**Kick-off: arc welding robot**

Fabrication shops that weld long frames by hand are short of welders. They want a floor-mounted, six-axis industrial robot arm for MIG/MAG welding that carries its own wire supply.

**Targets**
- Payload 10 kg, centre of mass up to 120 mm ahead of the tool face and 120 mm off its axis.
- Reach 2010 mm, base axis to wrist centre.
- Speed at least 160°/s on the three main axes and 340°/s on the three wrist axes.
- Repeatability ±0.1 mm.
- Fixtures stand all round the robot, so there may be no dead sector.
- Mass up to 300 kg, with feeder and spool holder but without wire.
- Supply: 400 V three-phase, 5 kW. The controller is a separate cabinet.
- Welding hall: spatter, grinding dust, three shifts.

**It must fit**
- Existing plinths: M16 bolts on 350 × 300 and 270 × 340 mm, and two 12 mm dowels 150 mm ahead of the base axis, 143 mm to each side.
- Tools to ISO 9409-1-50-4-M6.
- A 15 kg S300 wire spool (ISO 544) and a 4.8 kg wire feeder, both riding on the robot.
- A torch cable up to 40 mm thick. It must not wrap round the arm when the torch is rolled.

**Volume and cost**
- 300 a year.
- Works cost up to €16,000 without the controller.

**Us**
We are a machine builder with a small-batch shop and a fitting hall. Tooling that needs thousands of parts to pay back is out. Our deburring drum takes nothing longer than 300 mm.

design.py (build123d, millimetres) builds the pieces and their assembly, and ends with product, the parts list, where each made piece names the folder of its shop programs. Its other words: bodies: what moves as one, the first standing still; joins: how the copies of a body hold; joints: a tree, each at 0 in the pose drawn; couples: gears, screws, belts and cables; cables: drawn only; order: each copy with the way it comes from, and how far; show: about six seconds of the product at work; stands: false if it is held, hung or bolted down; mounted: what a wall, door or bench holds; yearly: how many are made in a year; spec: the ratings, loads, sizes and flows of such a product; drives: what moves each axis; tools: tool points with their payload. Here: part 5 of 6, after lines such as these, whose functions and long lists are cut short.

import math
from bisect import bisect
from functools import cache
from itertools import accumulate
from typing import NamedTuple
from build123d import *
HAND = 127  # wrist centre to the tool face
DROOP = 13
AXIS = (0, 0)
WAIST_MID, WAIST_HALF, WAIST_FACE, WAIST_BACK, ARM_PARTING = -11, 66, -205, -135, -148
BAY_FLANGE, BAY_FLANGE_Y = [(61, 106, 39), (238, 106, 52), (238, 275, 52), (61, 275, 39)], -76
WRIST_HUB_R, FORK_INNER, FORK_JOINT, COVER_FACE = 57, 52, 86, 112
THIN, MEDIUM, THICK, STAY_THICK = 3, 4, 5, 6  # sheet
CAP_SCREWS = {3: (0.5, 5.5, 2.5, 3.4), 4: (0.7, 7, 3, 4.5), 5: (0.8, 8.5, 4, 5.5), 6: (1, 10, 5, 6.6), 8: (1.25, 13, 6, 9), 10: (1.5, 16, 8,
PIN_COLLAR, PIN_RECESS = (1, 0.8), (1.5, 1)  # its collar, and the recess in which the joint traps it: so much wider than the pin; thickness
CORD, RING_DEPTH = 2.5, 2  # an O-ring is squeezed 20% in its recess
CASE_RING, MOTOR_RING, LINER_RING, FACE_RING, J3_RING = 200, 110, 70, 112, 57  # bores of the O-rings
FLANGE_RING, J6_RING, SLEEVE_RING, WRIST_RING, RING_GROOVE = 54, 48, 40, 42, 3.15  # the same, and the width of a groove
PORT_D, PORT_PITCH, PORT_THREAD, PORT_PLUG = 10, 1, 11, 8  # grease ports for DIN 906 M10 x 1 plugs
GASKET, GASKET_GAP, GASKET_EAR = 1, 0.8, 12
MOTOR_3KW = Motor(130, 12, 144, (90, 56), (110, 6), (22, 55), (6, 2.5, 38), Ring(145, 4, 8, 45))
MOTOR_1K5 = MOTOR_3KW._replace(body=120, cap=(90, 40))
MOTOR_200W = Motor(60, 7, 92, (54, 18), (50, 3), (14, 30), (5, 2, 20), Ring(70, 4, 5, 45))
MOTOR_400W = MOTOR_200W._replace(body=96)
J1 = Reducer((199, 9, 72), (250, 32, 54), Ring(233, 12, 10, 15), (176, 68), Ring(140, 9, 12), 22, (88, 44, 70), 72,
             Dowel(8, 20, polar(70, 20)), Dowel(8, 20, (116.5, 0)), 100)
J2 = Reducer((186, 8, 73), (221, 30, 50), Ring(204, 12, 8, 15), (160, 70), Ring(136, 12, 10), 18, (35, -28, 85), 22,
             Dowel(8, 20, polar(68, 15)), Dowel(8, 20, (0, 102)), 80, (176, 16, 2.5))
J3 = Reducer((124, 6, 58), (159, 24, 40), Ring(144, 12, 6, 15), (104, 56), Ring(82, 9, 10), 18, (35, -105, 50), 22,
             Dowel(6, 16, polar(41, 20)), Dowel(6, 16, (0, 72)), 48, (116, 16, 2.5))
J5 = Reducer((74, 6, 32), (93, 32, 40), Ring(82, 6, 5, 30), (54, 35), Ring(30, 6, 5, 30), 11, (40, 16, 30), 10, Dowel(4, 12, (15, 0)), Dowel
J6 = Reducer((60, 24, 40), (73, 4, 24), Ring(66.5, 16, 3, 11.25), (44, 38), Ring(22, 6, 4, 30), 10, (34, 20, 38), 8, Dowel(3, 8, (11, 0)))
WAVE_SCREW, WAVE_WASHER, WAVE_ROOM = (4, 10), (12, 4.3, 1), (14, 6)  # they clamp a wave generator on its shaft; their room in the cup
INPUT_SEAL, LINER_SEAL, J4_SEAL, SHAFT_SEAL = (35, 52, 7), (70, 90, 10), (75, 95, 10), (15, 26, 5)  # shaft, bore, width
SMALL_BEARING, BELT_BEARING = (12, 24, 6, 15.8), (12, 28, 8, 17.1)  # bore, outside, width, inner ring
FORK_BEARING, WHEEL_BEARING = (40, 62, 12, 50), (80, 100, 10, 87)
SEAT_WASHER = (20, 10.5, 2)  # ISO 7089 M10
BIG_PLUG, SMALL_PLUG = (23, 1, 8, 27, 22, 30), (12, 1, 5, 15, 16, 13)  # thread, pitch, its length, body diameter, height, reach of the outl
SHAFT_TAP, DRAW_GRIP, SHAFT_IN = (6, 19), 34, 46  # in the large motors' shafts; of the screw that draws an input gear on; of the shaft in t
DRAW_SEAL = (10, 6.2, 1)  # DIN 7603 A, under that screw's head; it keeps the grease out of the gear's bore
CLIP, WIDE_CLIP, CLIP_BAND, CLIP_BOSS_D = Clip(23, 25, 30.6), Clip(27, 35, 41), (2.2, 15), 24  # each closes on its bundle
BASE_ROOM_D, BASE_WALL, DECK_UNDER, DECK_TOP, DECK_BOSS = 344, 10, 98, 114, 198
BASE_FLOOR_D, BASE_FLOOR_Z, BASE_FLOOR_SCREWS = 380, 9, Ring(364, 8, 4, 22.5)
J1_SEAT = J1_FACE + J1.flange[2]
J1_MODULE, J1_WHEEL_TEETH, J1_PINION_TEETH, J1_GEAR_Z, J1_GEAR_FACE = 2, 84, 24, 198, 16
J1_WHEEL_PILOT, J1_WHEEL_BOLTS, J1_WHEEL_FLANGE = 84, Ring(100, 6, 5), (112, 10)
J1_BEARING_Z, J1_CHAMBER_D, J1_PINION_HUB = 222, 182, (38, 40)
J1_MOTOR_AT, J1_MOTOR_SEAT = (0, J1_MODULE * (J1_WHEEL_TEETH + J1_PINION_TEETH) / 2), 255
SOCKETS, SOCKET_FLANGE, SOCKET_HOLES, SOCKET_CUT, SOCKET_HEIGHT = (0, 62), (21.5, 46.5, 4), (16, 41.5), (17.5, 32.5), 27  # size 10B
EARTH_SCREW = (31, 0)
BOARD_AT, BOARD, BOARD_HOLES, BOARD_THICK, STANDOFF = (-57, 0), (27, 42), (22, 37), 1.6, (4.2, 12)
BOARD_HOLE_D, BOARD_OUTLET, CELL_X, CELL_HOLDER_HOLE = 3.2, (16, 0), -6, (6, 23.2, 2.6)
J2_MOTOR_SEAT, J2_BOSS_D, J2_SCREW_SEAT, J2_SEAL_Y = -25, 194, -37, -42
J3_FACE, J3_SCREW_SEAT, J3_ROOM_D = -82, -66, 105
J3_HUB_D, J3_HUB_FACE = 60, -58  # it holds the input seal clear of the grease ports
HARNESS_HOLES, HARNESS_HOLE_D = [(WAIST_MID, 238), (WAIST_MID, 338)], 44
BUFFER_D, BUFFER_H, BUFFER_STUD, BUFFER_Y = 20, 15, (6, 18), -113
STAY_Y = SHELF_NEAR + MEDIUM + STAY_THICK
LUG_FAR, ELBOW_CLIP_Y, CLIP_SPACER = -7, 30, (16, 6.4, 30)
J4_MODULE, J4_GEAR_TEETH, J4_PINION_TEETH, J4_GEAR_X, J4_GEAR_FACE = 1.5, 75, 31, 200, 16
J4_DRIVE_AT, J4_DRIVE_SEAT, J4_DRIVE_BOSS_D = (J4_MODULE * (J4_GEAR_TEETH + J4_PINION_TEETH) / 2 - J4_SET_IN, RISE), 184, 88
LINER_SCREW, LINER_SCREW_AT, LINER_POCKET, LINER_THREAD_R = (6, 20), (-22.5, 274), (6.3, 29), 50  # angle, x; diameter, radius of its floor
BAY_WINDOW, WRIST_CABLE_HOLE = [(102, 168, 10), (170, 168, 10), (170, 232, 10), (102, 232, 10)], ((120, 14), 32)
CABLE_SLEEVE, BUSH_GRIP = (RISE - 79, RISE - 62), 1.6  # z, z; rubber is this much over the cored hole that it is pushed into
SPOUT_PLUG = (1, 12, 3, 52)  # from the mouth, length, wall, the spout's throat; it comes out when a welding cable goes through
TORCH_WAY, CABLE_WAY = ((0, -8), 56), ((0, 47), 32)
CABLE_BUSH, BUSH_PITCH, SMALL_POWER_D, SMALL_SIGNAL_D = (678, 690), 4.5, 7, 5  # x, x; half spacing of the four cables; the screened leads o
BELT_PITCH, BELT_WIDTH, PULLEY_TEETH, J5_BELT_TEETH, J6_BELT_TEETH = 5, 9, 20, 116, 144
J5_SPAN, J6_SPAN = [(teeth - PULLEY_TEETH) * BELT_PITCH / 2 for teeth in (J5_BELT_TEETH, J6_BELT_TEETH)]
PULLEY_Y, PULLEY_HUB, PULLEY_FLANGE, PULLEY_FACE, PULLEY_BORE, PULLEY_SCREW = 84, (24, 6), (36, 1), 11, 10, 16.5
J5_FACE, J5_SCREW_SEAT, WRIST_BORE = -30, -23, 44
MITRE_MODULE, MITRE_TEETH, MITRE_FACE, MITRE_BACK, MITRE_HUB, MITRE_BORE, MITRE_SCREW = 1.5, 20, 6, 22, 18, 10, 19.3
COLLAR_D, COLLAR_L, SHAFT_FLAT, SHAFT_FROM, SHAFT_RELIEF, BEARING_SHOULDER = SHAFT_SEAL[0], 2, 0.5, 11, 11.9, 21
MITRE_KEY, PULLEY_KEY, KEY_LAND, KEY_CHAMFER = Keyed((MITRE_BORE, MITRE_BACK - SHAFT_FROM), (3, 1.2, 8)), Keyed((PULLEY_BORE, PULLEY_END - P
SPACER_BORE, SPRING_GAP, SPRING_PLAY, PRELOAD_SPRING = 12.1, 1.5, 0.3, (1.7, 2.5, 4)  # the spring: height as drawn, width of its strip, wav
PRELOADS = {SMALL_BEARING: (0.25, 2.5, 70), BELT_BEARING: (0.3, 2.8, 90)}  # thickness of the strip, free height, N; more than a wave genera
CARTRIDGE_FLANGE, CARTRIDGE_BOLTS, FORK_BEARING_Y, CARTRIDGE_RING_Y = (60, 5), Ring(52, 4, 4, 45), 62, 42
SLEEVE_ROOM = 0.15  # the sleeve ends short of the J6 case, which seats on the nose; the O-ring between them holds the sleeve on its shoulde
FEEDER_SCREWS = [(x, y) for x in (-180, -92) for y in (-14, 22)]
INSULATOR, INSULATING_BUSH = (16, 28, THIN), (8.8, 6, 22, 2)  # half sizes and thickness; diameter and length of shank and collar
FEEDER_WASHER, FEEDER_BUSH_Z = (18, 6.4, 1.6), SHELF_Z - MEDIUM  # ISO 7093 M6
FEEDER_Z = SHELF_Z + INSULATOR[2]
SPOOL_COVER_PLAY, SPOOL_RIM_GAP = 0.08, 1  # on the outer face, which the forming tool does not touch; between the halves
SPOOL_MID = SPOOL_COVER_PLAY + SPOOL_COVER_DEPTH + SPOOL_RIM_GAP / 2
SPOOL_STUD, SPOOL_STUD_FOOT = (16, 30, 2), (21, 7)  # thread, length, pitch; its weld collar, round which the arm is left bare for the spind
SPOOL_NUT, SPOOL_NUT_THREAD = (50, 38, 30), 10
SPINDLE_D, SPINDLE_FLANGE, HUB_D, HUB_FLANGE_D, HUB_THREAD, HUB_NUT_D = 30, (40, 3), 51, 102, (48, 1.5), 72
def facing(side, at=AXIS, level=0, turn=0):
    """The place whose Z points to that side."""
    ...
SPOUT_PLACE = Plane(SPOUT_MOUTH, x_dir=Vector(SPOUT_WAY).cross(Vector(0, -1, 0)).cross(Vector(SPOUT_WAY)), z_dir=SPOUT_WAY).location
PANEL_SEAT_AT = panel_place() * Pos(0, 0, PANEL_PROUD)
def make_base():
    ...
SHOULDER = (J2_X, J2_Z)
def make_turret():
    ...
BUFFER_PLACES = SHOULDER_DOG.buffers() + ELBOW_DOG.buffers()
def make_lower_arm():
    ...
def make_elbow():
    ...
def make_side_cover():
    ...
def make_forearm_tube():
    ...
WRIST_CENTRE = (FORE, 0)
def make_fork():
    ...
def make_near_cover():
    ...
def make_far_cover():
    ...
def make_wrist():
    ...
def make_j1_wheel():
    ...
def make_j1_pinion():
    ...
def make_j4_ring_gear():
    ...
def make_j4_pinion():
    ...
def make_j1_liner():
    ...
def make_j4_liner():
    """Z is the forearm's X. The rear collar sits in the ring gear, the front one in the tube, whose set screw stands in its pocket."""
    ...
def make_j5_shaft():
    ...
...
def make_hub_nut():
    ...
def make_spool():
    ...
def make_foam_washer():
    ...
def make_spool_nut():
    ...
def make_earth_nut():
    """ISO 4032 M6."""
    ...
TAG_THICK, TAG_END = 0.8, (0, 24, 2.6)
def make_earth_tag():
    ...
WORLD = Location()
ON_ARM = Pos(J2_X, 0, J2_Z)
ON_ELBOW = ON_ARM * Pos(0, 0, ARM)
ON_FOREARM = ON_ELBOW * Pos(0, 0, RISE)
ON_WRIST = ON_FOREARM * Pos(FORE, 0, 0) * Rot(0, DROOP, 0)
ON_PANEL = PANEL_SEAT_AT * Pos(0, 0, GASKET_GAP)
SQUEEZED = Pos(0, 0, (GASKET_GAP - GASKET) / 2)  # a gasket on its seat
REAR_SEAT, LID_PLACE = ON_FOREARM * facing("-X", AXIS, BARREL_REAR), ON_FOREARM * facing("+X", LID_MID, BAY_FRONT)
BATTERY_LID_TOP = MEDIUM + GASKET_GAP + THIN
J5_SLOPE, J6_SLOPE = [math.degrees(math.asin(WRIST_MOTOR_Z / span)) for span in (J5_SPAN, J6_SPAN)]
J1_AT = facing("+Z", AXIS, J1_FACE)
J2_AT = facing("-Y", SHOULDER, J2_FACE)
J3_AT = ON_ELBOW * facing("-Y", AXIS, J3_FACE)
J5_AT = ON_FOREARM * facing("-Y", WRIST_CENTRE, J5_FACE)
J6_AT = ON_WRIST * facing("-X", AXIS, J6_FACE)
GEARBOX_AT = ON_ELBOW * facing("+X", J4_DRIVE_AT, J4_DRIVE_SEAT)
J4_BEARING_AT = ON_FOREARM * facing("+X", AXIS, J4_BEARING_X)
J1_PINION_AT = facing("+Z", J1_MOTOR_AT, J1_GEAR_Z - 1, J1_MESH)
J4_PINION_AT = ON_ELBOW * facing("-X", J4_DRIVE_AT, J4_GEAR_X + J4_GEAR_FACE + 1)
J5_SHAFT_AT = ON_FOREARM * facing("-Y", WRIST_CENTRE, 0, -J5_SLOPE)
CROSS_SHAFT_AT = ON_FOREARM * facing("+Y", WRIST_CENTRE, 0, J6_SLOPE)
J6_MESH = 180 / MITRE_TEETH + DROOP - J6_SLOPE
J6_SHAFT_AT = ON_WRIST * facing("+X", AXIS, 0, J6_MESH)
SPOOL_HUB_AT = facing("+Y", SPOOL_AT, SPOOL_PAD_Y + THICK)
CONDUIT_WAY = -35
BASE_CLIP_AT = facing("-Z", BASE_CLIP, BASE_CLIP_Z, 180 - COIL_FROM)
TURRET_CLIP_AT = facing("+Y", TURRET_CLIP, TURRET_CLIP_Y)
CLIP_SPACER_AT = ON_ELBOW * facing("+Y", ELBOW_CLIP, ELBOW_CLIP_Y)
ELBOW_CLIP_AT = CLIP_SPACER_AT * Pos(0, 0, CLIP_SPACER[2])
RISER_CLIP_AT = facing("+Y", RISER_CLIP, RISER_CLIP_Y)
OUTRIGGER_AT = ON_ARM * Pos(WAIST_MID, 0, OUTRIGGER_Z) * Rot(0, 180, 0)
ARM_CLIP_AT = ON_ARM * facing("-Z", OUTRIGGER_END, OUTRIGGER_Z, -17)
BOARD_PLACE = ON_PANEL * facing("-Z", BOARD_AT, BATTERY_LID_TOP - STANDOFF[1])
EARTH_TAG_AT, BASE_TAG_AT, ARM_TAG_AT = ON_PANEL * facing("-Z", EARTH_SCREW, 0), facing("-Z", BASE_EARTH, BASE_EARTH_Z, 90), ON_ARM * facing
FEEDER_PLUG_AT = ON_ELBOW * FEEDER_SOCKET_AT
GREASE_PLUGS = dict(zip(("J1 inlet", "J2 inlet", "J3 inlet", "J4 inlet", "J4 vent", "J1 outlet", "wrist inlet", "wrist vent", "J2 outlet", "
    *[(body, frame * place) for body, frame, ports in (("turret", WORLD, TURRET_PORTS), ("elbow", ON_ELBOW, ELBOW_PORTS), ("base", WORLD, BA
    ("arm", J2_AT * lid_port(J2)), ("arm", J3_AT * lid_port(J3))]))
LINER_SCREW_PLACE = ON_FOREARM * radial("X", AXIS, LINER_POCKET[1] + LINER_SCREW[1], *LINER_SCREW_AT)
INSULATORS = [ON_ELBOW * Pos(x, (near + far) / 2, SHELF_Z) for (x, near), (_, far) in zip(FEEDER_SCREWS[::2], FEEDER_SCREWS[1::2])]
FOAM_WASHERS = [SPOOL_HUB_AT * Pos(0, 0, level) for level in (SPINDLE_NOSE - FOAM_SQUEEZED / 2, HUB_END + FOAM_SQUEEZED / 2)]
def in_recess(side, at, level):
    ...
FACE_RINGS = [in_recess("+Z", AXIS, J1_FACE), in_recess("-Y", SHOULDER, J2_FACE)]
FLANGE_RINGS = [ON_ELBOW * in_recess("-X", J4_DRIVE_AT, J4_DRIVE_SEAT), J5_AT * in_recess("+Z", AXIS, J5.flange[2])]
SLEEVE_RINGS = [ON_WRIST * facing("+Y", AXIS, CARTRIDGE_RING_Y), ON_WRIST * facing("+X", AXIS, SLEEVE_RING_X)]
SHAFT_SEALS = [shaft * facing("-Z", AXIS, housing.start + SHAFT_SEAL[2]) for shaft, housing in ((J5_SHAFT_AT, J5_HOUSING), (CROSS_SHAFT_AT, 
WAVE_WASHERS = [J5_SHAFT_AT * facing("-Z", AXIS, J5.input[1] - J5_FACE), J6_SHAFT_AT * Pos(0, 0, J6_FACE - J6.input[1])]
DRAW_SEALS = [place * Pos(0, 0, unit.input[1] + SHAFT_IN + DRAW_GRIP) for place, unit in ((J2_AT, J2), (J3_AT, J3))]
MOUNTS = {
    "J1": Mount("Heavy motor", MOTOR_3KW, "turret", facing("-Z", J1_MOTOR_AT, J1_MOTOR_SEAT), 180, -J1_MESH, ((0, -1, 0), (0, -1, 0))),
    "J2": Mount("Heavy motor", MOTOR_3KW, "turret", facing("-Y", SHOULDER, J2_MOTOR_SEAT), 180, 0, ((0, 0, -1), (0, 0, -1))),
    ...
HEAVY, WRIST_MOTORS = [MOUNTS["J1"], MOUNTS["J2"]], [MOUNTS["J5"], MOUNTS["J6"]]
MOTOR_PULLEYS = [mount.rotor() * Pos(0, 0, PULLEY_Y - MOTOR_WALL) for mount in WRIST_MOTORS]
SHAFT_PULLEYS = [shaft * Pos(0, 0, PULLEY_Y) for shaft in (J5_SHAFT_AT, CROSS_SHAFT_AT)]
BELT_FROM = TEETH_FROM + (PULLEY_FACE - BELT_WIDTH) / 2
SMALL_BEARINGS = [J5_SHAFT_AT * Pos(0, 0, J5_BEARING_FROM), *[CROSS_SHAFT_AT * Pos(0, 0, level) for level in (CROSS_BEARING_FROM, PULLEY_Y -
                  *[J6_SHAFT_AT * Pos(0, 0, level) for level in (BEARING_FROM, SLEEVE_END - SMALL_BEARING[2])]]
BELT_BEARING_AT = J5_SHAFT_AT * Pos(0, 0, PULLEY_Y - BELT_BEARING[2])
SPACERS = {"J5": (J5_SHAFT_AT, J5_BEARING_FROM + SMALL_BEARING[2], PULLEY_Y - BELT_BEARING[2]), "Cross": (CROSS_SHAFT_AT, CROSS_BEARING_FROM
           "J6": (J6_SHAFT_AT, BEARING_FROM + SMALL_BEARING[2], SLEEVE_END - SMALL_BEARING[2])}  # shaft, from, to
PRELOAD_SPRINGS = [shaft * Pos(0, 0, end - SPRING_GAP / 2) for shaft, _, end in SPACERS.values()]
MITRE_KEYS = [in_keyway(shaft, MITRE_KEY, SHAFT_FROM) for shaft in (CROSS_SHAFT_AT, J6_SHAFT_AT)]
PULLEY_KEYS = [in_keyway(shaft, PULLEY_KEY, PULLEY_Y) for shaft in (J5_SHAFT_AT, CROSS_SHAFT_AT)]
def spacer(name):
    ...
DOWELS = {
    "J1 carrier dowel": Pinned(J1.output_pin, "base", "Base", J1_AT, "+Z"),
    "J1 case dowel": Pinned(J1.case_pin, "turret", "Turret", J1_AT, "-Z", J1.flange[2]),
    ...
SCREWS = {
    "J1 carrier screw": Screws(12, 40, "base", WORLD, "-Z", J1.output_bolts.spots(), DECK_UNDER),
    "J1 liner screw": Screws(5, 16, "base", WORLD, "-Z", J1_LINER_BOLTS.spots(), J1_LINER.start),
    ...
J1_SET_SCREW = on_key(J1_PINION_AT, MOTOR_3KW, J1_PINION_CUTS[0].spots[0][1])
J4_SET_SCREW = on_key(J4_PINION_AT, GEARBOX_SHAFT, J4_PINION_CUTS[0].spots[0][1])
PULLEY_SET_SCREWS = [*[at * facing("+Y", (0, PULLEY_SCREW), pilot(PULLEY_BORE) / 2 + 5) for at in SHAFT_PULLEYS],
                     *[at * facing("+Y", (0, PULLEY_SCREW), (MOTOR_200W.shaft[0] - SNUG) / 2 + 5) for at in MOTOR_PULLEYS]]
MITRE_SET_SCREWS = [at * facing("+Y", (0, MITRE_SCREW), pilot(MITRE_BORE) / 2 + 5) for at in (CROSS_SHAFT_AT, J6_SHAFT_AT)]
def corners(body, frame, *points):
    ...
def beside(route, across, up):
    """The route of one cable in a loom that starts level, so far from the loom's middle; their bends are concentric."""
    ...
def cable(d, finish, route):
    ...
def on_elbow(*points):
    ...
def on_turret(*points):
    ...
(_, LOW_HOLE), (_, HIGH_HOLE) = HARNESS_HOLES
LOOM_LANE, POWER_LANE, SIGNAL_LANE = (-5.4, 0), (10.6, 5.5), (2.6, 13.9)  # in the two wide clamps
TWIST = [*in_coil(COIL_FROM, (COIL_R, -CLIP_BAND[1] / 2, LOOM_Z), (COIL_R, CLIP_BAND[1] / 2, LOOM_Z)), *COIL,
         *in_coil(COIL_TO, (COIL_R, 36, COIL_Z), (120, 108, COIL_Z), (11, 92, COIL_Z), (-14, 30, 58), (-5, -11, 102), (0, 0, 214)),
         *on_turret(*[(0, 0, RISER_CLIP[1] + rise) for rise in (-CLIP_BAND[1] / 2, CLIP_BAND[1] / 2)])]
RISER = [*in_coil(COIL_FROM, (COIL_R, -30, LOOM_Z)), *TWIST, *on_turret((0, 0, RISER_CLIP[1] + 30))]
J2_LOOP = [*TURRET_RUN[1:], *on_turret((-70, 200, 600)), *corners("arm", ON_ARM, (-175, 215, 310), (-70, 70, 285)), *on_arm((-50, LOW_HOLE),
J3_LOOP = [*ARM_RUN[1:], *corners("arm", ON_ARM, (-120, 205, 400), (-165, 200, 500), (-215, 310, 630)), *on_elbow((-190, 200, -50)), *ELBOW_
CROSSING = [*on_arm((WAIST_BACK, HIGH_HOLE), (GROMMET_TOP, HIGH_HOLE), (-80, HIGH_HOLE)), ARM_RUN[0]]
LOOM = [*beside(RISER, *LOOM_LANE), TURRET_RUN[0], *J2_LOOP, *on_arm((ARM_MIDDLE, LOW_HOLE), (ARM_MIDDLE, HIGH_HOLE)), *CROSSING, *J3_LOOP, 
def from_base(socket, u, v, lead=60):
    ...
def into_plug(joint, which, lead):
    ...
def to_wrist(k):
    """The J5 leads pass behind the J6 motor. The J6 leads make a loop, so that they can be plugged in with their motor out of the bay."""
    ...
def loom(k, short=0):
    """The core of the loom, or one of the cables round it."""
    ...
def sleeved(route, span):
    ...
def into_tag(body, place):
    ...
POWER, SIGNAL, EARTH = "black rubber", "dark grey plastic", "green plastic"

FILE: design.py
CABLES = [
    cable(11, POWER, from_base(0, -8, 22) + beside(RISER, *POWER_LANE) + on_turret((-12, 24, 430), (-84, 34, 412)) + into_plug("J1", 0, 44)),
    cable(11, POWER, from_base(0, 8, -22) + beside(RISER, POWER_LANE[0], -POWER_LANE[1]) + into_plug("J2", 0, 40)),
    cable(6, SIGNAL, from_base(1, 8, 22) + beside(RISER, *SIGNAL_LANE) + into_plug("J1", 1, 46)),
    cable(6, SIGNAL, from_base(1, 8, -22) + beside(RISER, SIGNAL_LANE[0], -SIGNAL_LANE[1]) + on_turret((84, 16, 412)) + into_plug("J2", 1, 66)),
    cable(9, POWER, from_base(0, 0, 0) + loom(0, 1) + on_elbow((-115, 150, 70), (-100, 240, 10), (-70, 250, -70)) + into_plug("J3", 0, 100)),
    cable(6, SIGNAL, from_base(1, -8, 22) + loom(1, 1) + on_elbow((-96, 130, 62), (-92, 172, 0)) + into_plug("J3", 1, 62)),
    cable(SMALL_POWER_D, POWER, from_base(0, 8, 20) + loom(2) + on_elbow((20, 120, 76), (62, 230, 96)) + into_plug("J4", 0, 60)),
    cable(SMALL_SIGNAL_D, SIGNAL, from_base(1, -8, 8) + loom(3) + on_elbow((10, 120, 76), (38, 230, 96)) + into_plug("J4", 1, 60)),
    cable(SMALL_POWER_D, POWER, from_base(0, -10, 8) + loom(4) + to_wrist(0)),
    cable(SMALL_SIGNAL_D, SIGNAL, from_base(1, -8, -8) + loom(5) + to_wrist(1)),
    cable(SMALL_POWER_D, POWER, from_base(0, -10, -12) + loom(6) + to_wrist(2)),
    cable(SMALL_SIGNAL_D, SIGNAL, from_base(1, -8, -22) + loom(7) + to_wrist(3)),
    cable(6, POWER, from_base(0, 10, -8) + loom(8, 1) + on_elbow((-150, 66, 92), (-186, 62, 124), (-204, 48, 165)) + corners("elbow", FEEDER_PLUG_AT, plug_outlet(SMALL_PLUG) + Vector(42, 0, 0), plug_outlet(SMALL_PLUG))),
    cable(3, "red plastic", corners("base", BOARD_PLACE, (*BOARD_OUTLET, 9), (*BOARD_OUTLET, 45))
          + corners("base", ON_PANEL, (-80, 16, -68), (-80, 24, -100), (-45, 0, -100), (0, -36, -60), (SOCKETS[1] + 8, -4, -60)) + from_base(1, 8, 0, 35)[::-1]),
    cable(3.4, EARTH, corners("base", EARTH_TAG_AT, TAG_END, (0, 38, TAG_END[2]), (-12, 38, 36), (-37, 24, 40)) + corners("base", ON_PANEL, (-8, -24, MEDIUM + SOCKET_BACK))),
    cable(3.4, EARTH, from_base(0, -4, -27) + corners("base", WORLD, (-200, 60, 50)) + into_tag("base", BASE_TAG_AT)),
    cable(3.4, EARTH, from_base(0, 0, -27) + loom(9)[:LOOM.index(J2_LOOP[-2])] + corners("arm", ON_ARM, (WAIST_MID - 38, -108, LOW_HOLE + 28)) + into_tag("arm", ARM_TAG_AT)),
    cable(WIDE_CLIP.bore, POWER, sleeved(RISER, TWIST)),
    *[cable(CLIP.bore, POWER, sleeved(LOOM, span)) for span in (J2_LOOP, CROSSING + J3_LOOP)],
]


if __name__ == "__main__":
    inner_ring, outer_ring = make_inner_ring(SMALL_BEARING), make_outer_ring(SMALL_BEARING)

    big_plug, small_plug, mitre_gear = make_plug(BIG_PLUG), make_plug(SMALL_PLUG), make_mitre_gear()
    heavy, light = [[make(motor) for make in (make_stator, make_brake, make_encoder, make_rotor)] for motor in (MOTOR_3KW, MOTOR_200W)]
    shaft_pulley, motor_pulley, motor_plate, spool_cover = make_pulley(), make_pulley(MOTOR_200W), make_motor_plate(), make_spool_cover()
    face_ring, grease_plug, insulator = make_o_ring(FACE_RING), make_grease_plug(), make_feeder_insulator()
    fork_gasket = make_fork_gasket()
    assembly = Compound(children=[
        WORLD * make_base(),  # Base-1
        WORLD * make_turret(),  # Turret-1
        ON_ARM * make_lower_arm(),  # Lower arm-1
        ON_ELBOW * make_elbow(),  # Elbow-1
        ON_ELBOW * make_side_cover(),  # Side cover-1
        ON_FOREARM * make_forearm_tube(),  # Forearm tube-1
        ON_FOREARM * make_fork(),  # Fork-1
        ON_FOREARM * make_near_cover(),  # Near cover-1
        ON_FOREARM * make_far_cover(),  # Far cover-1
        ON_WRIST * make_wrist(),  # Wrist-1
        ON_WRIST * facing("+X") * make_wrist_nose(),  # Wrist nose-1
        ON_WRIST * facing("+X") * make_tool_flange(),  # Tool flange-1
        *[mount.case() * heavy[0] for mount in HEAVY],  # Heavy motor stator
        *[mount.case() * heavy[1] for mount in HEAVY],  # Heavy motor brake
        *[mount.case() * heavy[2] for mount in HEAVY],  # Heavy motor encoder
        *[mount.rotor() * heavy[3] for mount in HEAVY],  # Heavy motor rotor
        MOUNTS["J3"].case() * make_stator(MOTOR_1K5),  # J3 motor stator-1
        MOUNTS["J3"].case() * make_brake(MOTOR_1K5),  # J3 motor brake-1
        MOUNTS["J3"].case() * make_encoder(MOTOR_1K5),  # J3 motor encoder-1
        MOUNTS["J3"].rotor() * make_rotor(MOTOR_1K5),  # J3 motor rotor-1
        MOUNTS["J4"].case() * make_stator(MOTOR_400W),  # J4 motor stator-1
        MOUNTS["J4"].case() * make_brake(MOTOR_400W),  # J4 motor brake-1
        MOUNTS["J4"].case() * make_encoder(MOTOR_400W),  # J4 motor encoder-1
        MOUNTS["J4"].rotor() * make_rotor(MOTOR_400W),  # J4 motor rotor-1
        *[mount.case() * light[0] for mount in WRIST_MOTORS],  # Wrist motor stator
        *[mount.case() * light[1] for mount in WRIST_MOTORS],  # Wrist motor brake
        *[mount.case() * light[2] for mount in WRIST_MOTORS],  # Wrist motor encoder
        *[mount.rotor() * light[3] for mount in WRIST_MOTORS],  # Wrist motor rotor
        *[place * big_plug for joint in ("J1", "J2", "J3") for place in MOUNTS[joint].plugs()],  # Large plug
        *[place * small_plug for joint in ("J4", "J5", "J6") for place in MOUNTS[joint].plugs()],  # Small plug
        FEEDER_PLUG_AT * small_plug,  # Small plug-7
        J1_AT * make_reducer_case(J1),  # J1 reducer case-1
        J1_AT * make_reducer_output(J1),  # J1 reducer carrier-1
        J1_AT * make_centre_gear(),  # J1 reducer centre gear-1
        Pos(0, 0, J1_GEAR_Z) * make_j1_wheel(),  # J1 wheel-1
        Pos(0, 0, J1_BEARING_Z) * make_inner_ring(WHEEL_BEARING),  # Wheel bearing inner ring-1
        Pos(0, 0, J1_BEARING_Z) * make_outer_ring(WHEEL_BEARING),  # Wheel bearing outer ring-1
        J1_PINION_AT * make_j1_pinion(),  # J1 pinion-1
        J1_SET_SCREW * make_set_screw(5, 5),  # J1 set screw-1
        WORLD * make_j1_liner(),  # J1 liner-1
        facing("-Z", AXIS, J1_BEARING_Z + WHEEL_BEARING[2] + LINER_SEAL[2] + 1) * make_seal(LINER_SEAL),  # Liner seal-1
        J2_AT * make_reducer_case(J2),  # J2 reducer case-1
        J2_AT * make_reducer_output(J2),  # J2 reducer carrier-1
        J2_AT * make_input_gear(J2),  # J2 reducer input gear-1
        J3_AT * make_reducer_case(J3),  # J3 reducer case-1
        J3_AT * make_reducer_output(J3),  # J3 reducer carrier-1
        J3_AT * make_input_gear(J3),  # J3 reducer input gear-1
        facing("-Y", SHOULDER, J2_SEAL_Y + INPUT_SEAL[2]) * make_seal(INPUT_SEAL),  # Input seal-1
        ON_ELBOW * facing("-Y", AXIS, J3_HUB_FACE - 1) * make_seal(INPUT_SEAL),  # Input seal-2
        *[place * face_ring for place in FACE_RINGS],  # Face O-ring
        in_recess("+Z", J1_MOTOR_AT, J1_MOTOR_SEAT) * make_o_ring(MOTOR_RING),  # Motor O-ring-1
        in_recess("-Z", AXIS, J1_SEAT) * make_o_ring(CASE_RING),  # Case O-ring-1
        in_recess("-Z", AXIS, DECK_UNDER) * make_o_ring(LINER_RING),  # Liner O-ring-1
        ON_ELBOW * in_recess("-Y", AXIS, J3_FACE) * make_o_ring(J3_RING),  # J3 O-ring-1
        *[place * make_o_ring(FLANGE_RING) for place in FLANGE_RINGS],  # Flange O-ring
        *[place * make_o_ring(SLEEVE_RING) for place in SLEEVE_RINGS],  # Sleeve O-ring
        J6_AT * in_recess("+Z", AXIS, J6.body[2] + SLEEVE_ROOM) * make_o_ring(J6_RING),  # J6 O-ring-1
        ON_WRIST * in_recess("-Y", AXIS, J5_FACE) * make_o_ring(WRIST_RING),  # Wrist O-ring-1
        *[place * make_washer(DRAW_SEAL) for place in DRAW_SEALS],  # Sealing ring
        ON_FOREARM * facing("+X", AXIS, J4_DRIVE_SEAT) * make_seal(J4_SEAL),  # J4 seal-1
        *[place * make_seal(SHAFT_SEAL) for place in SHAFT_SEALS],  # Shaft seal
        *[ON_ELBOW * facing("+Y", at, J3_SCREW_SEAT) * make_washer(SEAT_WASHER) for at in J3.output_bolts.spots()],  # J3 washer
        *[place * make_washer(WAVE_WASHER) for place in WAVE_WASHERS],  # Wave washer
        *[place * grease_plug for _, place in GREASE_PLUGS.values()],  # Grease plug
        *[ON_ARM * place * make_buffer() for place in BUFFER_PLACES],  # Buffer
        ON_ELBOW * facing("+Z", WRIST_CABLE_HOLE[0], CABLE_SLEEVE[0]) * make_cable_sleeve(),  # Elbow grommet-1
        ON_FOREARM * facing("+X", CABLE_WAY[0], CABLE_BUSH[0]) * make_cable_bush(),  # Cable bush-1
        *[ON_ARM * facing("+Y", at, WAIST_BACK) * make_grommet() for at in HARNESS_HOLES],  # Grommet
        *[place * make_clip(WIDE_CLIP) for place in (BASE_CLIP_AT, RISER_CLIP_AT)],  # Base clip
        *[place * make_clip(CLIP) for place in (TURRET_CLIP_AT, ELBOW_CLIP_AT, ARM_CLIP_AT)],  # Harness clip
        CLIP_SPACER_AT * make_washer(CLIP_SPACER),  # Clip spacer-1
        OUTRIGGER_AT * make_harness_outrigger(),  # Harness outrigger-1
        Pos(0, 0, BASE_FLOOR_Z - THIN) * make_base_floor(),  # Base floor-1
        J4_BEARING_AT * make_roller_outer_ring(),  # J4 bearing outer ring-1
        J4_BEARING_AT * make_roller_inner_ring(),  # J4 bearing inner ring-1
        ON_FOREARM * facing("+X", AXIS, J4_GEAR_X) * make_j4_ring_gear(),  # J4 ring gear-1
        GEARBOX_AT * make_gearbox_case(),  # J4 gearbox case-1
        GEARBOX_AT * make_gearbox_output(),  # J4 gearbox output-1
        MOUNTS["J4"].rotor() * make_gearbox_input(),  # J4 gearbox input-1
        J4_PINION_AT * make_j4_pinion(),  # J4 pinion-1
        J4_SET_SCREW * make_set_screw(4, 5),  # J4 set screw-1
        REAR_SEAT * Pos(0, 0, GASKET_GAP) * make_rear_cover(),  # Rear cover-1
        REAR_SEAT * Pos(0, 0, GASKET_GAP) * make_gearbox_cover(),  # Gearbox cover-1
        REAR_SEAT * SQUEEZED * make_rear_gasket(),  # Rear gasket-1
        REAR_SEAT * SQUEEZED * make_gearbox_gasket(),  # Gearbox gasket-1
        ON_ELBOW * facing("-Y", AXIS, BAY_FLANGE_Y) * SQUEEZED * make_side_gasket(),  # Side gasket-1
        ON_ELBOW * SPOUT_PLACE * Pos(0, 0, SPOUT_PLUG[0]) * make_spout_plug(),  # Spout plug-1
        *[ON_FOREARM * facing("-Y", AXIS, level) * SQUEEZED * fork_gasket for level in (-FORK_JOINT, FORK_JOINT + GASKET_GAP)],  # Fork gasket
        ON_FOREARM * facing("+X") * make_j4_liner(),  # J4 liner-1
        LINER_SCREW_PLACE * make_set_screw(*LINER_SCREW),  # Liner set screw-1
        J5_AT * make_reducer_case(J5, J5_CASE_CUTS),  # J5 reducer case-1
        J5_AT * Rot(0, 0, -DROOP) * make_reducer_output(J5),  # J5 reducer output-1
        J5_AT * Rot(0, 0, -J5_SLOPE) * make_wave_generator(J5),  # J5 wave generator-1
        ON_FOREARM * facing("-Y", WRIST_CENTRE) * make_j5_housing(),  # J5 housing-1
        J5_SHAFT_AT * make_j5_shaft(),  # J5 shaft-1
        ON_WRIST * facing("+Y") * make_cartridge(),  # Cartridge-1
        CROSS_SHAFT_AT * make_cross_shaft(),  # Cross shaft-1
        ON_WRIST * facing("+Y", AXIS, FORK_BEARING_Y) * make_inner_ring(FORK_BEARING),  # Fork bearing inner ring-1
        ON_WRIST * facing("+Y", AXIS, FORK_BEARING_Y) * make_outer_ring(FORK_BEARING),  # Fork bearing outer ring-1
        ON_WRIST * facing("+Y", AXIS, CIRCLIP_Y) * make_circlip(),  # Circlip-1
        ON_WRIST * facing("+X") * make_j6_sleeve(),  # J6 sleeve-1
        J6_SHAFT_AT * make_j6_shaft(),  # J6 shaft-1
        *[place * inner_ring for place in SMALL_BEARINGS],  # Shaft bearing inner ring
        *[place * outer_ring for place in SMALL_BEARINGS],  # Shaft bearing outer ring
        BELT_BEARING_AT * make_inner_ring(BELT_BEARING),  # Belt bearing inner ring-1
        BELT_BEARING_AT * make_outer_ring(BELT_BEARING),  # Belt bearing outer ring-1
        spacer("J5"),  # J5 spacer-1
        spacer("Cross"),  # Cross spacer-1
        spacer("J6"),  # J6 spacer-1
        PRELOAD_SPRINGS[0] * make_preload_spring(BELT_BEARING),  # Belt bearing spring-1
        *[place * make_preload_spring(SMALL_BEARING) for place in PRELOAD_SPRINGS[1:]],  # Shaft bearing spring
        *[place * make_key(MITRE_KEY) for place in MITRE_KEYS],  # Mitre key
        *[place * make_key(PULLEY_KEY) for place in PULLEY_KEYS],  # Pulley key
        *[place * mitre_gear for place in (CROSS_SHAFT_AT, J6_SHAFT_AT)],  # Mitre gear
        *[place * make_set_screw(3, 5) for place in MITRE_SET_SCREWS],  # Mitre set screw
        J6_AT * make_j6_case(),  # J6 reducer case-1
        J6_AT * make_reducer_output(J6),  # J6 reducer output-1
        J6_AT * Rot(0, 0, -J6_MESH) * make_wave_generator(J6, COLLAR_L),  # J6 wave generator-1
        *[mount.seat * motor_plate for mount in WRIST_MOTORS],  # Motor plate
        *[place * shaft_pulley for place in SHAFT_PULLEYS],  # Shaft pulley
        *[place * motor_pulley for place in MOTOR_PULLEYS],  # Motor pulley
        *[place * make_set_screw(4, 5) for place in PULLEY_SET_SCREWS],  # Pulley set screw
        SHAFT_PULLEYS[0] * Pos(0, 0, BELT_FROM) * make_belt(J5_SPAN),  # J5 belt-1
        SHAFT_PULLEYS[1] * Pos(0, 0, BELT_FROM) * make_belt(J6_SPAN),  # J6 belt-1
        LID_PLACE * Pos(0, 0, GASKET_GAP) * make_bay_lid(),  # Bay lid-1
        LID_PLACE * SQUEEZED * make_bay_gasket(),  # Bay gasket-1
        PANEL_SEAT_AT * SQUEEZED * make_connector_gasket(),  # Connector gasket-1
        ON_PANEL * Pos(0, 0, MEDIUM) * SQUEEZED * make_battery_gasket(),  # Battery gasket-1
        ON_PANEL * make_connector_plate(),  # Connector plate-1
        *[ON_PANEL * Pos(u, 0, MEDIUM) * make_socket() for u in SOCKETS],  # Base connector
        ON_PANEL * Pos(0, 0, MEDIUM + GASKET_GAP) * make_battery_lid(),  # Battery lid-1
        *[ON_PANEL * facing("-Z", at, BATTERY_LID_TOP) * make_standoff() for at in STANDOFFS],  # Standoff
        BOARD_PLACE * make_battery_board(),  # Battery board-1
        *[place * make_earth_tag() for place in (EARTH_TAG_AT, BASE_TAG_AT, ARM_TAG_AT)],  # Earth tag
        ON_PANEL * Pos(*EARTH_SCREW, MEDIUM) * make_earth_nut(),  # Earth nut-1
        ON_ELBOW * facing("-Y", AXIS, STAY_Y) * make_feeder_stay(),  # Feeder stay-1
        ON_ELBOW * make_feeder_shelf(),  # Feeder shelf-1
        ON_ELBOW * make_feeder(),  # Wire feeder-1
        *[place * insulator for place in INSULATORS],  # Feeder insulator
        *[ON_ELBOW * Pos(*at, FEEDER_BUSH_Z) * make_insulating_bush() for at in FEEDER_SCREWS],  # Insulating bush
        *[ON_ELBOW * facing("-Z", at, FEEDER_BUSH_Z - INSULATING_BUSH[3]) * make_washer(FEEDER_WASHER) for at in FEEDER_SCREWS],  # Feeder washer
        WORLD * make_spool_arm(),  # Spool arm-1
        SPOOL_HUB_AT * make_weld_stud(),  # Weld stud-1
        SPOOL_HUB_AT * facing("-Z", AXIS, SPOOL_MID - SPOOL_RIM_GAP / 2, -CONDUIT_WAY) * spool_cover,  # Spool cover-1
        SPOOL_HUB_AT * facing("+Z", AXIS, SPOOL_MID + SPOOL_RIM_GAP / 2, CONDUIT_WAY) * spool_cover,  # Spool cover-2
        SPOOL_HUB_AT * make_spindle(),  # Spool hub spindle-1
        SPOOL_HUB_AT * make_hub_sleeve(),  # Spool hub sleeve-1
        SPOOL_HUB_AT * Pos(0, 0, SPOOL_FROM) * make_spool(),  # Wire spool-1
        SPOOL_HUB_AT * Pos(0, 0, SPOOL_TO) * make_hub_nut(),  # Hub nut-1
        *[place * make_foam_washer() for place in FOAM_WASHERS],  # Foam washer
        SPOOL_HUB_AT * Pos(0, 0, SPINDLE_END) * make_spool_nut(),  # Spool nut-1
        DOWELS["J1 carrier dowel"].placed(),  # J1 carrier dowel-1
        DOWELS["J1 case dowel"].placed(),  # J1 case dowel-1
        DOWELS["J2 carrier dowel"].placed(),  # J2 carrier dowel-1
        DOWELS["J2 case dowel"].placed(),  # J2 case dowel-1
        DOWELS["J3 carrier dowel"].placed(),  # J3 carrier dowel-1
        DOWELS["J3 case dowel"].placed(),  # J3 case dowel-1
        DOWELS["J4 dowel"].placed(),  # J4 dowel-1
        DOWELS["J4 gearbox dowel"].placed(),  # J4 gearbox dowel-1
        DOWELS["Fork dowel"].placed(),  # Fork dowel-1
        DOWELS["J5 case dowel"].placed(),  # J5 case dowel-1
        DOWELS["J5 output dowel"].placed(),  # J5 output dowel-1
        DOWELS["Flange dowel"].placed(),  # Flange dowel-1
        *SCREWS["J1 carrier screw"].placed(),  # J1 carrier screw
        *SCREWS["J1 liner screw"].placed(),  # J1 liner screw
        *SCREWS["J1 case screw"].placed(),  # J1 case screw
        *SCREWS["J1 wheel screw"].placed(),  # J1 wheel screw
        *SCREWS["J1 motor screw"].placed(),  # J1 motor screw
        *SCREWS["J2 carrier screw"].placed(),  # J2 carrier screw
        *SCREWS["J2 case screw"].placed(),  # J2 case screw
        *SCREWS["J2 input screw"].placed(),  # J2 input screw
        *SCREWS["J3 input screw"].placed(),  # J3 input screw
        *SCREWS["J2 motor screw"].placed(),  # J2 motor screw
        *SCREWS["J3 carrier screw"].placed(),  # J3 carrier screw
        *SCREWS["J3 case screw"].placed(),  # J3 case screw
        *SCREWS["J3 motor screw"].placed(),  # J3 motor screw
        *SCREWS["J4 bearing screw"].placed(),  # J4 bearing screw
        *SCREWS["J4 gear screw"].placed(),  # J4 gear screw
        *SCREWS["J4 gearbox screw"].placed(),  # J4 gearbox screw
        *SCREWS["J4 motor screw"].placed(),  # J4 motor screw
        *SCREWS["Rear cover screw"].placed(),  # Rear cover screw
        *SCREWS["Side cover screw"].placed(),  # Side cover screw
        *SCREWS["Fork screw"].placed(),  # Fork screw
        *SCREWS["J5 case screw"].placed(),  # J5 case screw
        *SCREWS["J5 output screw"].placed(),  # J5 output screw
        *SCREWS["J5 wave screw"].placed(),  # J5 wave screw
        *SCREWS["J6 wave screw"].placed(),  # J6 wave screw
        *SCREWS["Cartridge screw"].placed(),  # Cartridge screw
        *SCREWS["J6 case screw"].placed(),  # J6 case screw
        *SCREWS["Tool flange screw"].placed(),  # Tool flange screw
        *SCREWS["J5 motor screw"].placed(),  # J5 motor screw
        *SCREWS["J6 motor screw"].placed(),  # J6 motor screw
        *SCREWS["J5 plate screw"].placed(),  # J5 plate screw
        *SCREWS["J6 plate screw"].placed(),  # J6 plate screw
        *SCREWS["Near cover screw"].placed(),  # Near cover screw
        *SCREWS["Far cover screw"].placed(),  # Far cover screw
        *SCREWS["Bay lid screw"].placed(),  # Bay lid screw
        *SCREWS["Connector plate screw"].placed(),  # Connector plate screw
        *SCREWS["Connector screw"].placed(),  # Connector screw
        *SCREWS["Earth screw"].placed(),  # Earth screw
        *SCREWS["Base earth screw"].placed(),  # Base earth screw
        *SCREWS["Arm earth screw"].placed(),  # Arm earth screw
        *SCREWS["Battery lid screw"].placed(),  # Battery lid screw
        *SCREWS["Board screw"].placed(),  # Board screw
        *SCREWS["Base clip screw"].placed(),  # Base clip screw
        *SCREWS["Turret clip screw"].placed(),  # Turret clip screw
        *SCREWS["Riser clip screw"].placed(),  # Riser clip screw
        *SCREWS["Grommet screw"].placed(),  # Grommet screw
        *SCREWS["Outrigger screw"].placed(),  # Outrigger screw
        *SCREWS["Arm clip screw"].placed(),  # Arm clip screw
        *SCREWS["Base floor screw"].placed(),  # Base floor screw
        *SCREWS["Elbow clip screw"].placed(),  # Elbow clip screw
        *SCREWS["Stay screw"].placed(),  # Stay screw
        *SCREWS["Shelf screw"].placed(),  # Shelf screw
        *SCREWS["Feeder screw"].placed(),  # Feeder screw
        *SCREWS["Spool arm screw"].placed(),  # Spool arm screw
    ])


# ================================================================ product
def made(name, material, finish):
    return name, {"folder": name.lower().replace(" ", "_"), "material": material, "finish": finish}


def bought(name, sold_as, grams, finish="steel", material="steel", **more):
    return name, {"bought": sold_as, "grams": grams, "finish": finish, "material": material, **more}


def thread(male, d, start, end, pitch=None):
    return {"male": male, "d": d, "pitch": pitch or CAP_SCREWS[d][0], "from": [round(v, 3) for v in start], "to": [round(v, 3) for v in end]}


def nuts(spots, size, start, end):
    return [thread(False, size, (*at, start), (*at, end)) for at in spots]

def motor_pieces(kind, motor, sold_as, grams):
    d, pitch, length, *_ = plug_of(motor)
    power, encoder = [[thread(True, d, at.position, (at * Pos(0, 0, length)).position, pitch)] for at in motor_sockets(motor)]
    large, name = motor.square > 100, f"AC servomotor {sold_as}, thermal sensor, multi-turn encoder and shaft seal"
    return [bought(f"{kind} stator", name, round(0.56 * grams), "black paint", threads=power * large), bought(f"{kind} brake", name, round(0.2 * grams), "black paint"),
            bought(f"{kind} encoder", name, round(0.04 * grams), "black plastic", "aluminium", threads=encoder + power * (not large)),
            bought(f"{kind} rotor", name, round(0.2 * grams), threads=nuts([AXIS] * large, SHAFT_TAP[0], motor.shaft[1], motor.shaft[1] - SHAFT_TAP[1]))]


def reducer_pieces(names, unit, sold_as, grams, finish="steel", input_threads=()):
    outlet = [thread(False, PORT_D, lid_port(unit).position, (lid_port(unit) * Pos(0, 0, -PORT_PLUG)).position, PORT_PITCH)] if unit.lid else []
    return [bought(names[0], sold_as, grams[0], finish, threads=outlet), bought(names[1], sold_as, grams[1], threads=nuts(unit.output_bolts.spots(), unit.output_bolts.size, 0, unit.thread + 1)),
            bought(names[2], sold_as, grams[2], threads=list(input_threads))]


def bearing_pieces(name, sold_as, inner, outer):
    return [bought(f"{name} inner ring", sold_as, inner, material="bearing steel"), bought(f"{name} outer ring", sold_as, outer, material="bearing steel")]


def plug_piece(name, plug, sold_as, grams):
    return bought(name, sold_as, grams, "black plastic", "zinc", threads=[thread(False, plug[0], (0, 0, 0), (0, 0, plug[2] + 1), plug[1])])


def one(*names):
    return [f"{name}-1" for name in names]


def copies(name, *numbers):
    return [f"{name}-{k}" for k in numbers or range(1, len(SCREWS[name].spots) + 1)]


def motor_copies(joint):
    """Stator, brake, encoder and rotor."""
    return [f"{MOUNTS[joint].kind} {part}-{2 if joint in ('J2', 'J6') else 1}" for part in ("stator", "brake", "encoder", "rotor")]


def plug_copies(joint):
    k = int(joint[1]) - 1
    return copies("Large plug" if k < 3 else "Small plug", k % 3 * 2 + 1, k % 3 * 2 + 2)


def rings(name, k=1):
    return [f"{name} inner ring-{k}", f"{name} outer ring-{k}"]


def grease_plug_copy(port):
    return f"Grease plug-{list(GREASE_PLUGS).index(port) + 1}"


def toward(place):
    return [round(v, 5) for v in Plane(place).z_dir]


def put(names, way, travel):
    return {"put": [names] if isinstance(names, str) else names, "from": toward(way) if isinstance(way, Location) else list(way), "travel": travel}


def drive_in(name, travel=300):
    return put(copies(name), SCREWS[name].places()[0], travel)


def plug_in(joint, travel=40):
    return [put(name, place, travel) for name, place in zip(plug_copies(joint), MOUNTS[joint].plugs())]


def close_ports(*ports):
    """Each chamber is filled with grease as soon as it is closed."""
    return [put(grease_plug_copy(port), GREASE_PLUGS[port][1], 120) for port in ports]


def pin_in(*names):
    return [put(f"{name}-1", DOWELS[name].place(), 100) for name in names]


def group(name, first, *steps):
    return {"group": name, "steps": [{"put": [first] if isinstance(first, str) else first}, *steps]}


def flipped(place):
    return place * Rot(180, 0, 0)


def shaft_groups(name, housing, inner, spring, outer, *steps):
    """Both bearings are pressed on by their inner rings: the first against the collar, before the shaft slides into its housing, and the second against the spacer, after."""
    place = SPACERS[name][0]
    return [group(f"{name} shaft", f"{name} shaft-1", put(inner, place, 80), put(f"{name} spacer-1", place, 80)),
            group(f"{name} input", housing, put(f"@{name} shaft", flipped(place), 110), put(spring, place, 50), put(outer, place, 50), *steps)]


def wave_steps(k, joint):
    place = WAVE_WASHERS[k]
    return [put(f"{joint} wave generator-1", place, 30), put(f"Wave washer-{k + 1}", place, 20), drive_in(f"{joint} wave screw", 30)]


def pulley_steps(k):
    name, place = [*zip(copies("Shaft pulley", 1, 2), SHAFT_PULLEYS), *zip(copies("Motor pulley", 1, 2), MOTOR_PULLEYS)][k]
    key = [put(f"Pulley key-{k + 1}", PULLEY_KEYS[k], 30)] if k < len(SHAFT_PULLEYS) else []
    return [*key, put(name, place, 40), put(f"Pulley set screw-{k + 1}", PULLEY_SET_SCREWS[k], 60)]


def mitre_steps(k, place):
    return [put(f"Mitre key-{k + 1}", MITRE_KEYS[k], 30), put(f"Mitre gear-{k + 1}", flipped(place), 30), put(f"Mitre set screw-{k + 1}", MITRE_SET_SCREWS[k], 40)]


def geared_motor_steps(k, joint):
    """The reducer's input gear comes loose: it is drawn onto the motor's shaft and goes in with the motor."""
    seat = MOUNTS[joint].seat
    return [group(f"{joint} motor unit", motor_copies(joint), put(f"{joint} reducer input gear-1", seat, 60), put(f"Sealing ring-{k + 1}", seat, 150), drive_in(f"{joint} input screw", 150)),
            put(f"@{joint} motor unit", flipped(seat), 380), drive_in(f"{joint} motor screw"), *plug_in(joint)]


def wrist_motor_steps(k, joint, side):
    seat = MOUNTS[joint].seat
    return [group(f"{joint} motor unit", motor_copies(joint), put(f"Motor plate-{k + 1}", seat, 50), drive_in(f"{joint} motor screw", 130), *pulley_steps(k + 2), *plug_in(joint)),
            put(f"@{joint} motor unit", seat, 180), {"put": [f"{joint} belt-1"], "in_place": "wound"}, drive_in(f"{joint} plate screw", 50),
            put(f"Fork gasket-{k + 1}", seat, 60), put(f"{side} cover-1", seat, 60), drive_in(f"{side} cover screw", 50)]


def hinge(name, on, moves, place, span=None, **more):
    return {"name": name, "type": "hinge", "on": on, "moves": moves, "at": [round(v, 4) for v in place.position], "axis": toward(place), **({"range": span} if span else {}), **more}


def drive(joint, rated, peak, speed, **more):
    stator, _, _, rotor = motor_copies(joint)
    return {"joint": joint, "by": [stator, rotor], "rated": rated, "peak": peak, "speed": speed, "brake": True, **more}


def geared(follows, driver, ratio, follower_copy, driver_copy, **more):
    return {"follows": follows, "drive": driver, "ratio": ratio, "between": one(follower_copy, driver_copy), **more}


UP, DOWN, FRONT, NEAR, FAR = (0, 0, 1), (0, 0, -1), (1, 0, 0), (0, -1, 0), (0, 1, 0)
WHITE, BLACK = "#dcdcdc paint", "#3c3c3c paint"
J1_UNIT = ["J1 reducer case", "J1 reducer carrier", "J1 reducer centre gear"]
J2_UNIT = ["J2 reducer case", "J2 reducer carrier", "J2 reducer input gear"]
J3_UNIT = ["J3 reducer case", "J3 reducer carrier", "J3 reducer input gear"]
J4_UNIT = ["J4 gearbox case", "J4 gearbox output", "J4 gearbox input"]
J5_UNIT = ["J5 reducer case", "J5 reducer output", "J5 wave generator"]
J6_UNIT = ["J6 reducer case", "J6 reducer output", "J6 wave generator"]
TOOL_AXIS = ON_WRIST * facing("+X", AXIS, HAND)
J3_WASHERS = copies("J3 washer", *range(1, J3.output_bolts.count + 1))
PULLEY = "timing pulley HTD 5M, 20 teeth, 9 mm belt, bore"
GEARBOX = "low-backlash right-angle planetary gearbox, 60 frame, two stages, 25 to 1, 40 N m, 70 N m peak, 4 arcmin, output bearings for 3200 N"

PIECES = dict([
    made("Base", "cast iron", WHITE), made("Turret", "ductile iron", WHITE), made("Lower arm", "ductile iron", WHITE),
    *[made(name, "aluminium A356", WHITE) for name in ("Elbow", "Side cover", "Forearm tube", "Fork", "Near cover", "Far cover", "Wrist")],
    *[made(name, "case-hardening steel 16MnCr5", "steel") for name in ("J1 wheel", "J1 pinion", "J4 ring gear", "J4 pinion")],
    *[made(name, "alloy steel 42CrMo4", "steel") for name in ("J5 shaft", "Cross shaft", "J6 shaft")],
    made("Tool flange", "stainless steel 303", "stainless steel"), made("J1 liner", "steel C45", "steel"), made("Cartridge", "steel C45", "steel"),
    made("J5 housing", "aluminium 6061-T6", "aluminium"), made("J6 sleeve", "aluminium 6061-T6", "aluminium"), made("Wrist nose", "aluminium 6061-T6", WHITE),
    *[made(name, "mild steel S235", WHITE) for name in ("Rear cover", "Bay lid", "Connector plate", "Battery lid")],
    made("J4 liner", "PA12", "#dcdcdc plastic"), made("Feeder insulator", "phenolic laminate", "#2e2e2e plastic"),
    made("Motor plate", "mild steel S235", "zinc steel"),
    *[made(name, "structural steel S355", BLACK) for name in ("Feeder stay", "Feeder shelf", "Spool arm")],
    made("Spool cover", "ABS", "#3c3c3c plastic"), made("Battery board", "FR4", "green"),
    made("Gearbox cover", "mild steel S235", WHITE), made("Base floor", "mild steel S235", WHITE), made("Harness outrigger", "structural steel S355", WHITE),
    *[made(f"{name} gasket", "rubber NBR", "#dcdcdc plastic") for name in ("Rear", "Gearbox", "Side", "Fork", "Bay", "Connector", "Battery")],
    *motor_pieces("Heavy motor", MOTOR_3KW, "3 kW 400 V, 11.5 N m, to 4500 rpm, 130 flange, with 24 V holding brake of 24 N m", 11500),
    *motor_pieces("J3 motor", MOTOR_1K5, "1.5 kW 400 V, 4.8 N m, to 4500 rpm, 130 flange, with 24 V holding brake of 12 N m", 8000),
    *motor_pieces("J4 motor", MOTOR_400W, "400 W 400 V, 1.27 N m, to 6000 rpm, 60 flange, with 24 V holding brake of 1.3 N m", 1600),
    *motor_pieces("Wrist motor", MOTOR_200W, "200 W 400 V, 0.64 N m, to 6000 rpm, 60 flange, with 24 V holding brake of 1.3 N m", 1300),
    plug_piece("Large plug", BIG_PLUG, "keyed right-angle circular plug M23, 30 A", 110), plug_piece("Small plug", SMALL_PLUG, "keyed right-angle circular plug M12, 8 A", 25),
    *reducer_pieces(J1_UNIT, J1, "hollow cycloidal reducer, size 100C, 36.75 to 1, 980 N m, with main bearings and seal", (6000, 8600, 900),
                    input_threads=nuts(J1_WHEEL_BOLTS.spots(), J1_WHEEL_BOLTS.size, J1.input[2] + J1_WHEEL_FLANGE[1], J1.input[2])),
    *reducer_pieces(J2_UNIT, J2, "cycloidal reducer, size 125N, 120 to 1 with the case turning, 1225 N m, with main bearings, seal and ported lid", (4800, 8600, 500)),
    *reducer_pieces(J3_UNIT, J3, "cycloidal reducer, size 42N, 104 to 1 with the case turning, 412 N m, with main bearings, seal and ported lid", (2400, 3100, 900)),
    bought(J4_UNIT[0], GEARBOX, 1700, threads=[thread(False, MOTOR_400W.bolts.size, *[(GEARBOX_MOTOR_SEAT * Pos(*at, z)).position for z in (0, ADAPTER_THREAD)]) for at in MOTOR_400W.bolts.spots()]),
    bought(J4_UNIT[1], GEARBOX, 400), bought(J4_UNIT[2], GEARBOX, 200),
    *reducer_pieces(J5_UNIT, J5, "strain wave reducer, unit 20, 80 to 1, 34 N m, with crossed roller bearing", (520, 340, 120)),
    *reducer_pieces(J6_UNIT, J6, "strain wave reducer, compact unit 17, 50 to 1, 16 N m, with crossed roller bearing", (380, 200, 70), WHITE),
    *bearing_pieces("Wheel bearing", "deep groove ball bearing 6816, 80 x 100 x 10", 70, 80),
    *bearing_pieces("Fork bearing", "deep groove ball bearing 6908-2RS, 40 x 62 x 12", 42, 70),
    *bearing_pieces("J4 bearing", "bolted crossed roller bearing 76 x 144 x 26, sealed", 880, 1240),
    *bearing_pieces("Shaft bearing", "deep groove ball bearing 6901-2RS, 12 x 24 x 6", 4, 7),
    *bearing_pieces("Belt bearing", "deep groove ball bearing 6001-2RS, 12 x 28 x 8", 7, 15),
    bought("Circlip", "shaft circlip DIN 471 40 x 1.75, groove 37.5 x 1.85", 6, "blackened steel", "spring steel", flexible=True),
    bought("J4 seal", "rotary shaft seal 75 x 95 x 10, type A, nbr", 55, "black rubber", "rubber"),
    bought("Shaft seal", "rotary shaft seal 15 x 26 x 5, type A, fkm", 4, "black rubber", "rubber"),
    bought("Liner seal", "rotary shaft seal 70 x 90 x 10, type A, nbr", 50, "black rubber", "rubber"),
    bought("Input seal", "rotary shaft seal 35 x 52 x 7, type A, nbr", 18, "black rubber", "rubber"),
    *[bought(f"{name} spacer", f"bearing spacer sleeve {SPACER_BORE} x {COLLAR_D} x {end - start:g}, steel, ends ground", round(0.48 * (end - start), 1)) for name, (_, start, end) in SPACERS.items()],
    *[bought(f"{name} bearing spring", f"wave spring for bearing preload, {bearing[1]} mm bore, free height {free}, {newtons} N at {SPRING_GAP}", 0.4, "blackened steel", "spring steel", flexible=True)
      for name, (bearing, (_, free, newtons)) in zip(("Shaft", "Belt"), PRELOADS.items())],
    *[bought(f"{name} key", "parallel key DIN6885 A {0} x {0} x {2}, steel C45".format(*keyed.key), round(0.0675 * keyed.key[2], 2), material="steel C45") for name, keyed in (("Mitre", MITRE_KEY), ("Pulley", PULLEY_KEY))],
    bought("Mitre gear", f"mitre gear, module 1.5, 20 teeth, bore {MITRE_BORE}, keyway, hardened", 30, threads=[thread(False, 3, (0, MITRE_BORE / 2, MITRE_SCREW), (0, MITRE_HUB / 2, MITRE_SCREW))]),
    bought("Shaft pulley", f"{PULLEY} 10, keyway, one flange", 28, "aluminium", "aluminium", threads=[thread(False, 4, (0, PULLEY_BORE / 2, PULLEY_SCREW), (0, PULLEY_HUB[0] / 2, PULLEY_SCREW))]),
    bought("Motor pulley", f"{PULLEY} 14, keyway", 25, "aluminium", "aluminium", threads=[thread(False, 4, (0, MOTOR_200W.shaft[0] / 2, PULLEY_SCREW), (0, PULLEY_HUB[0] / 2, PULLEY_SCREW))]),
    *[bought(f"{joint} belt", f"timing belt round-tooth 5 mm, 9 wide, endless, {teeth * BELT_PITCH} long, {teeth} teeth", round(0.15 * teeth), "black rubber", "rubber", flexible=True)
      for joint, teeth in (("J5", J5_BELT_TEETH), ("J6", J6_BELT_TEETH))],
    bought("Buffer", "polyurethane stop buffer 20 x 15, one stud M6 x 18", 14, "#dcdcdc plastic", "TPU", threads=[thread(True, BUFFER_STUD[0], (0, 0, 0), (0, 0, -BUFFER_STUD[1]))]),
    *[(f"{name} O-ring", {"bought": f"ORING {bore}x{CORD}", "material": "rubber NBR"})
      for name, bore in (("Face", FACE_RING), ("Motor", MOTOR_RING), ("Case", CASE_RING), ("Liner", LINER_RING), ("J3", J3_RING),
                         ("Flange", FLANGE_RING), ("Sleeve", SLEEVE_RING), ("J6", J6_RING), ("Wrist", WRIST_RING))],
    bought("Sealing ring", "flat sealing ring DIN 7603 6 x 10 x 1, copper, for M6", 0.4, "copper", "copper, annealed"),
    bought("Grease plug", "taper screw plug DIN906 M10x1, steel, hexagon socket 5", 3.9, WHITE, "mild steel S235",
           threads=[{**thread(True, PORT_D, (0, 0, 0), (0, 0, -PORT_PLUG), PORT_PITCH), "taper": "1:16"}]),
    bought("Elbow grommet", "slit rubber strain relief insert for a 32 mm hole, two cables of 7 and two of 5 mm", 15, "#dcdcdc plastic", "rubber"),
    bought("Spout plug", "rubber blanking plug for a 52 mm hole", 14, "#dcdcdc plastic", "rubber"),
    bought("Cable bush", "slit rubber strain relief insert for a 32 mm hole, two cables of 7 and two of 5 mm", 11, "black rubber", "rubber"),
    bought("Grommet", "split cable entry frame 74 x 50 with strain relief insert for a 25 mm sleeve", 40, "#dcdcdc plastic", "PA6"),
    bought("Base clip", "cushioned harness clamp for a 35 mm loom, M6", 26, "zinc steel"),
    bought("Harness clip", "cushioned harness clamp for a 25 mm loom, M6", 20, "zinc steel"),
    bought("Clip spacer", "steel spacer sleeve for M6, 16 x 30", 40, "zinc steel"),
    bought("Base connector", "heavy-duty panel connector, size 10B, keyed, with flange seal, modular inserts to 40 A 690 V", 240, "grey paint", "aluminium"),
    bought("Earth tag", "crimp ring terminal M6 for the earth wire, 2.5 mm2", 2, "tin", "copper"),
    bought("Wire feeder", "four-roll welding wire feeder for robots, 42 V 80 W", 4800, "#2e2e2e paint", "aluminium",
           threads=[*nuts(FEEDER_SCREWS, 6, FEEDER_Z, FEEDER_Z + 13), thread(True, SMALL_PLUG[0], FEEDER_SOCKET_AT.position, (FEEDER_SOCKET_AT * Pos(0, 0, SMALL_PLUG[2])).position, SMALL_PLUG[1])]),
    bought("Insulating bush", "insulating shoulder bush for M6, 8.8 x 6, collar 22 x 2", 1.2, "black plastic", "PA6-GF30"),
    bought("Feeder washer", "large flat washer ISO7093 M6, 18 x 1.6", 2.8, "zinc steel", "mild steel S235"),
    bought("Weld stud", "drawn-arc weld stud M16 x 30, ISO 13918 PD", 52, threads=[thread(True, SPOOL_STUD[0], (0, 0, SPOOL_STUD_FOOT[1] + 1), (0, 0, SPOOL_STUD[1]), SPOOL_STUD[2])]),
    bought("Spool hub spindle", "spool hub 51 mm with friction brake", 700,
           threads=[thread(False, SPOOL_STUD[0], (0, 0, SPOOL_STUD_FOOT[1] + 1), (0, 0, SPOOL_STUD[1] + 3), SPOOL_STUD[2]), thread(True, SPOOL_NUT_THREAD, (0, 0, SPINDLE_END), (0, 0, SPINDLE_END + 15))]),
    bought("Spool hub sleeve", "spool hub 51 mm with friction brake", 190, "black plastic", "PA6", threads=[thread(True, HUB_THREAD[0], (0, 0, SPOOL_TO - 2), (0, 0, HUB_END), HUB_THREAD[1])]),
    bought("Hub nut", "retaining nut for a 51 mm spool hub, M48 x 1.5", 18, "black plastic", "PA6", threads=[thread(False, HUB_THREAD[0], (0, 0, 0), (0, 0, HUB_END - SPOOL_TO), HUB_THREAD[1])]),
    bought("Foam washer", "closed-cell foam washer 30 x 40 x 3", 0.4, "black rubber", "foam"),
    bought("Spool nut", "star knob 50 with collar, M10 threaded bush", 45, "black plastic", "PA6", threads=nuts([AXIS], SPOOL_NUT_THREAD, 0, 18)),
    bought("Wire spool", "welding wire, 15 kg on an S300 spool", 15700, "copper", prop=True),
    ("Standoff", {"bought": f"STANDOFF M3x{STANDOFF[1]}"}), ("Earth nut", {"bought": "ISO4032 M6"}),
    *[(f"{name} set screw", {"bought": f"ISO4026 M{size}x5"}) for name, size in (("J1", 5), ("J4", 4), ("Pulley", 4), ("Mitre", 3))],
    ("Liner set screw", {"bought": "ISO4026 M{}x{}".format(*LINER_SCREW)}), ("J3 washer", {"bought": "ISO7089 M10"}),
    bought("Wave washer", "large flat washer ISO7093 M4, 12 x 1", 0.8, "zinc steel", "mild steel S235"),
    *[bought(name, f"diamond locating pin {dowel.pin.d} x {dowel.pin.length} with collar, hardened and ground, shank r6 x {dowel.shank() - PIN_RECESS[1]:g}, head e7", round(0.005 * dowel.pin.d ** 2 * dowel.pin.length, 1))
      for name, dowel in DOWELS.items()],
    *[(name, {"bought": f"ISO4762 M{screws.size}x{screws.length}", "finish": WHITE if "cover" in name or "J6 case" in name else "blackened steel"}) for name, screws in SCREWS.items()],
])
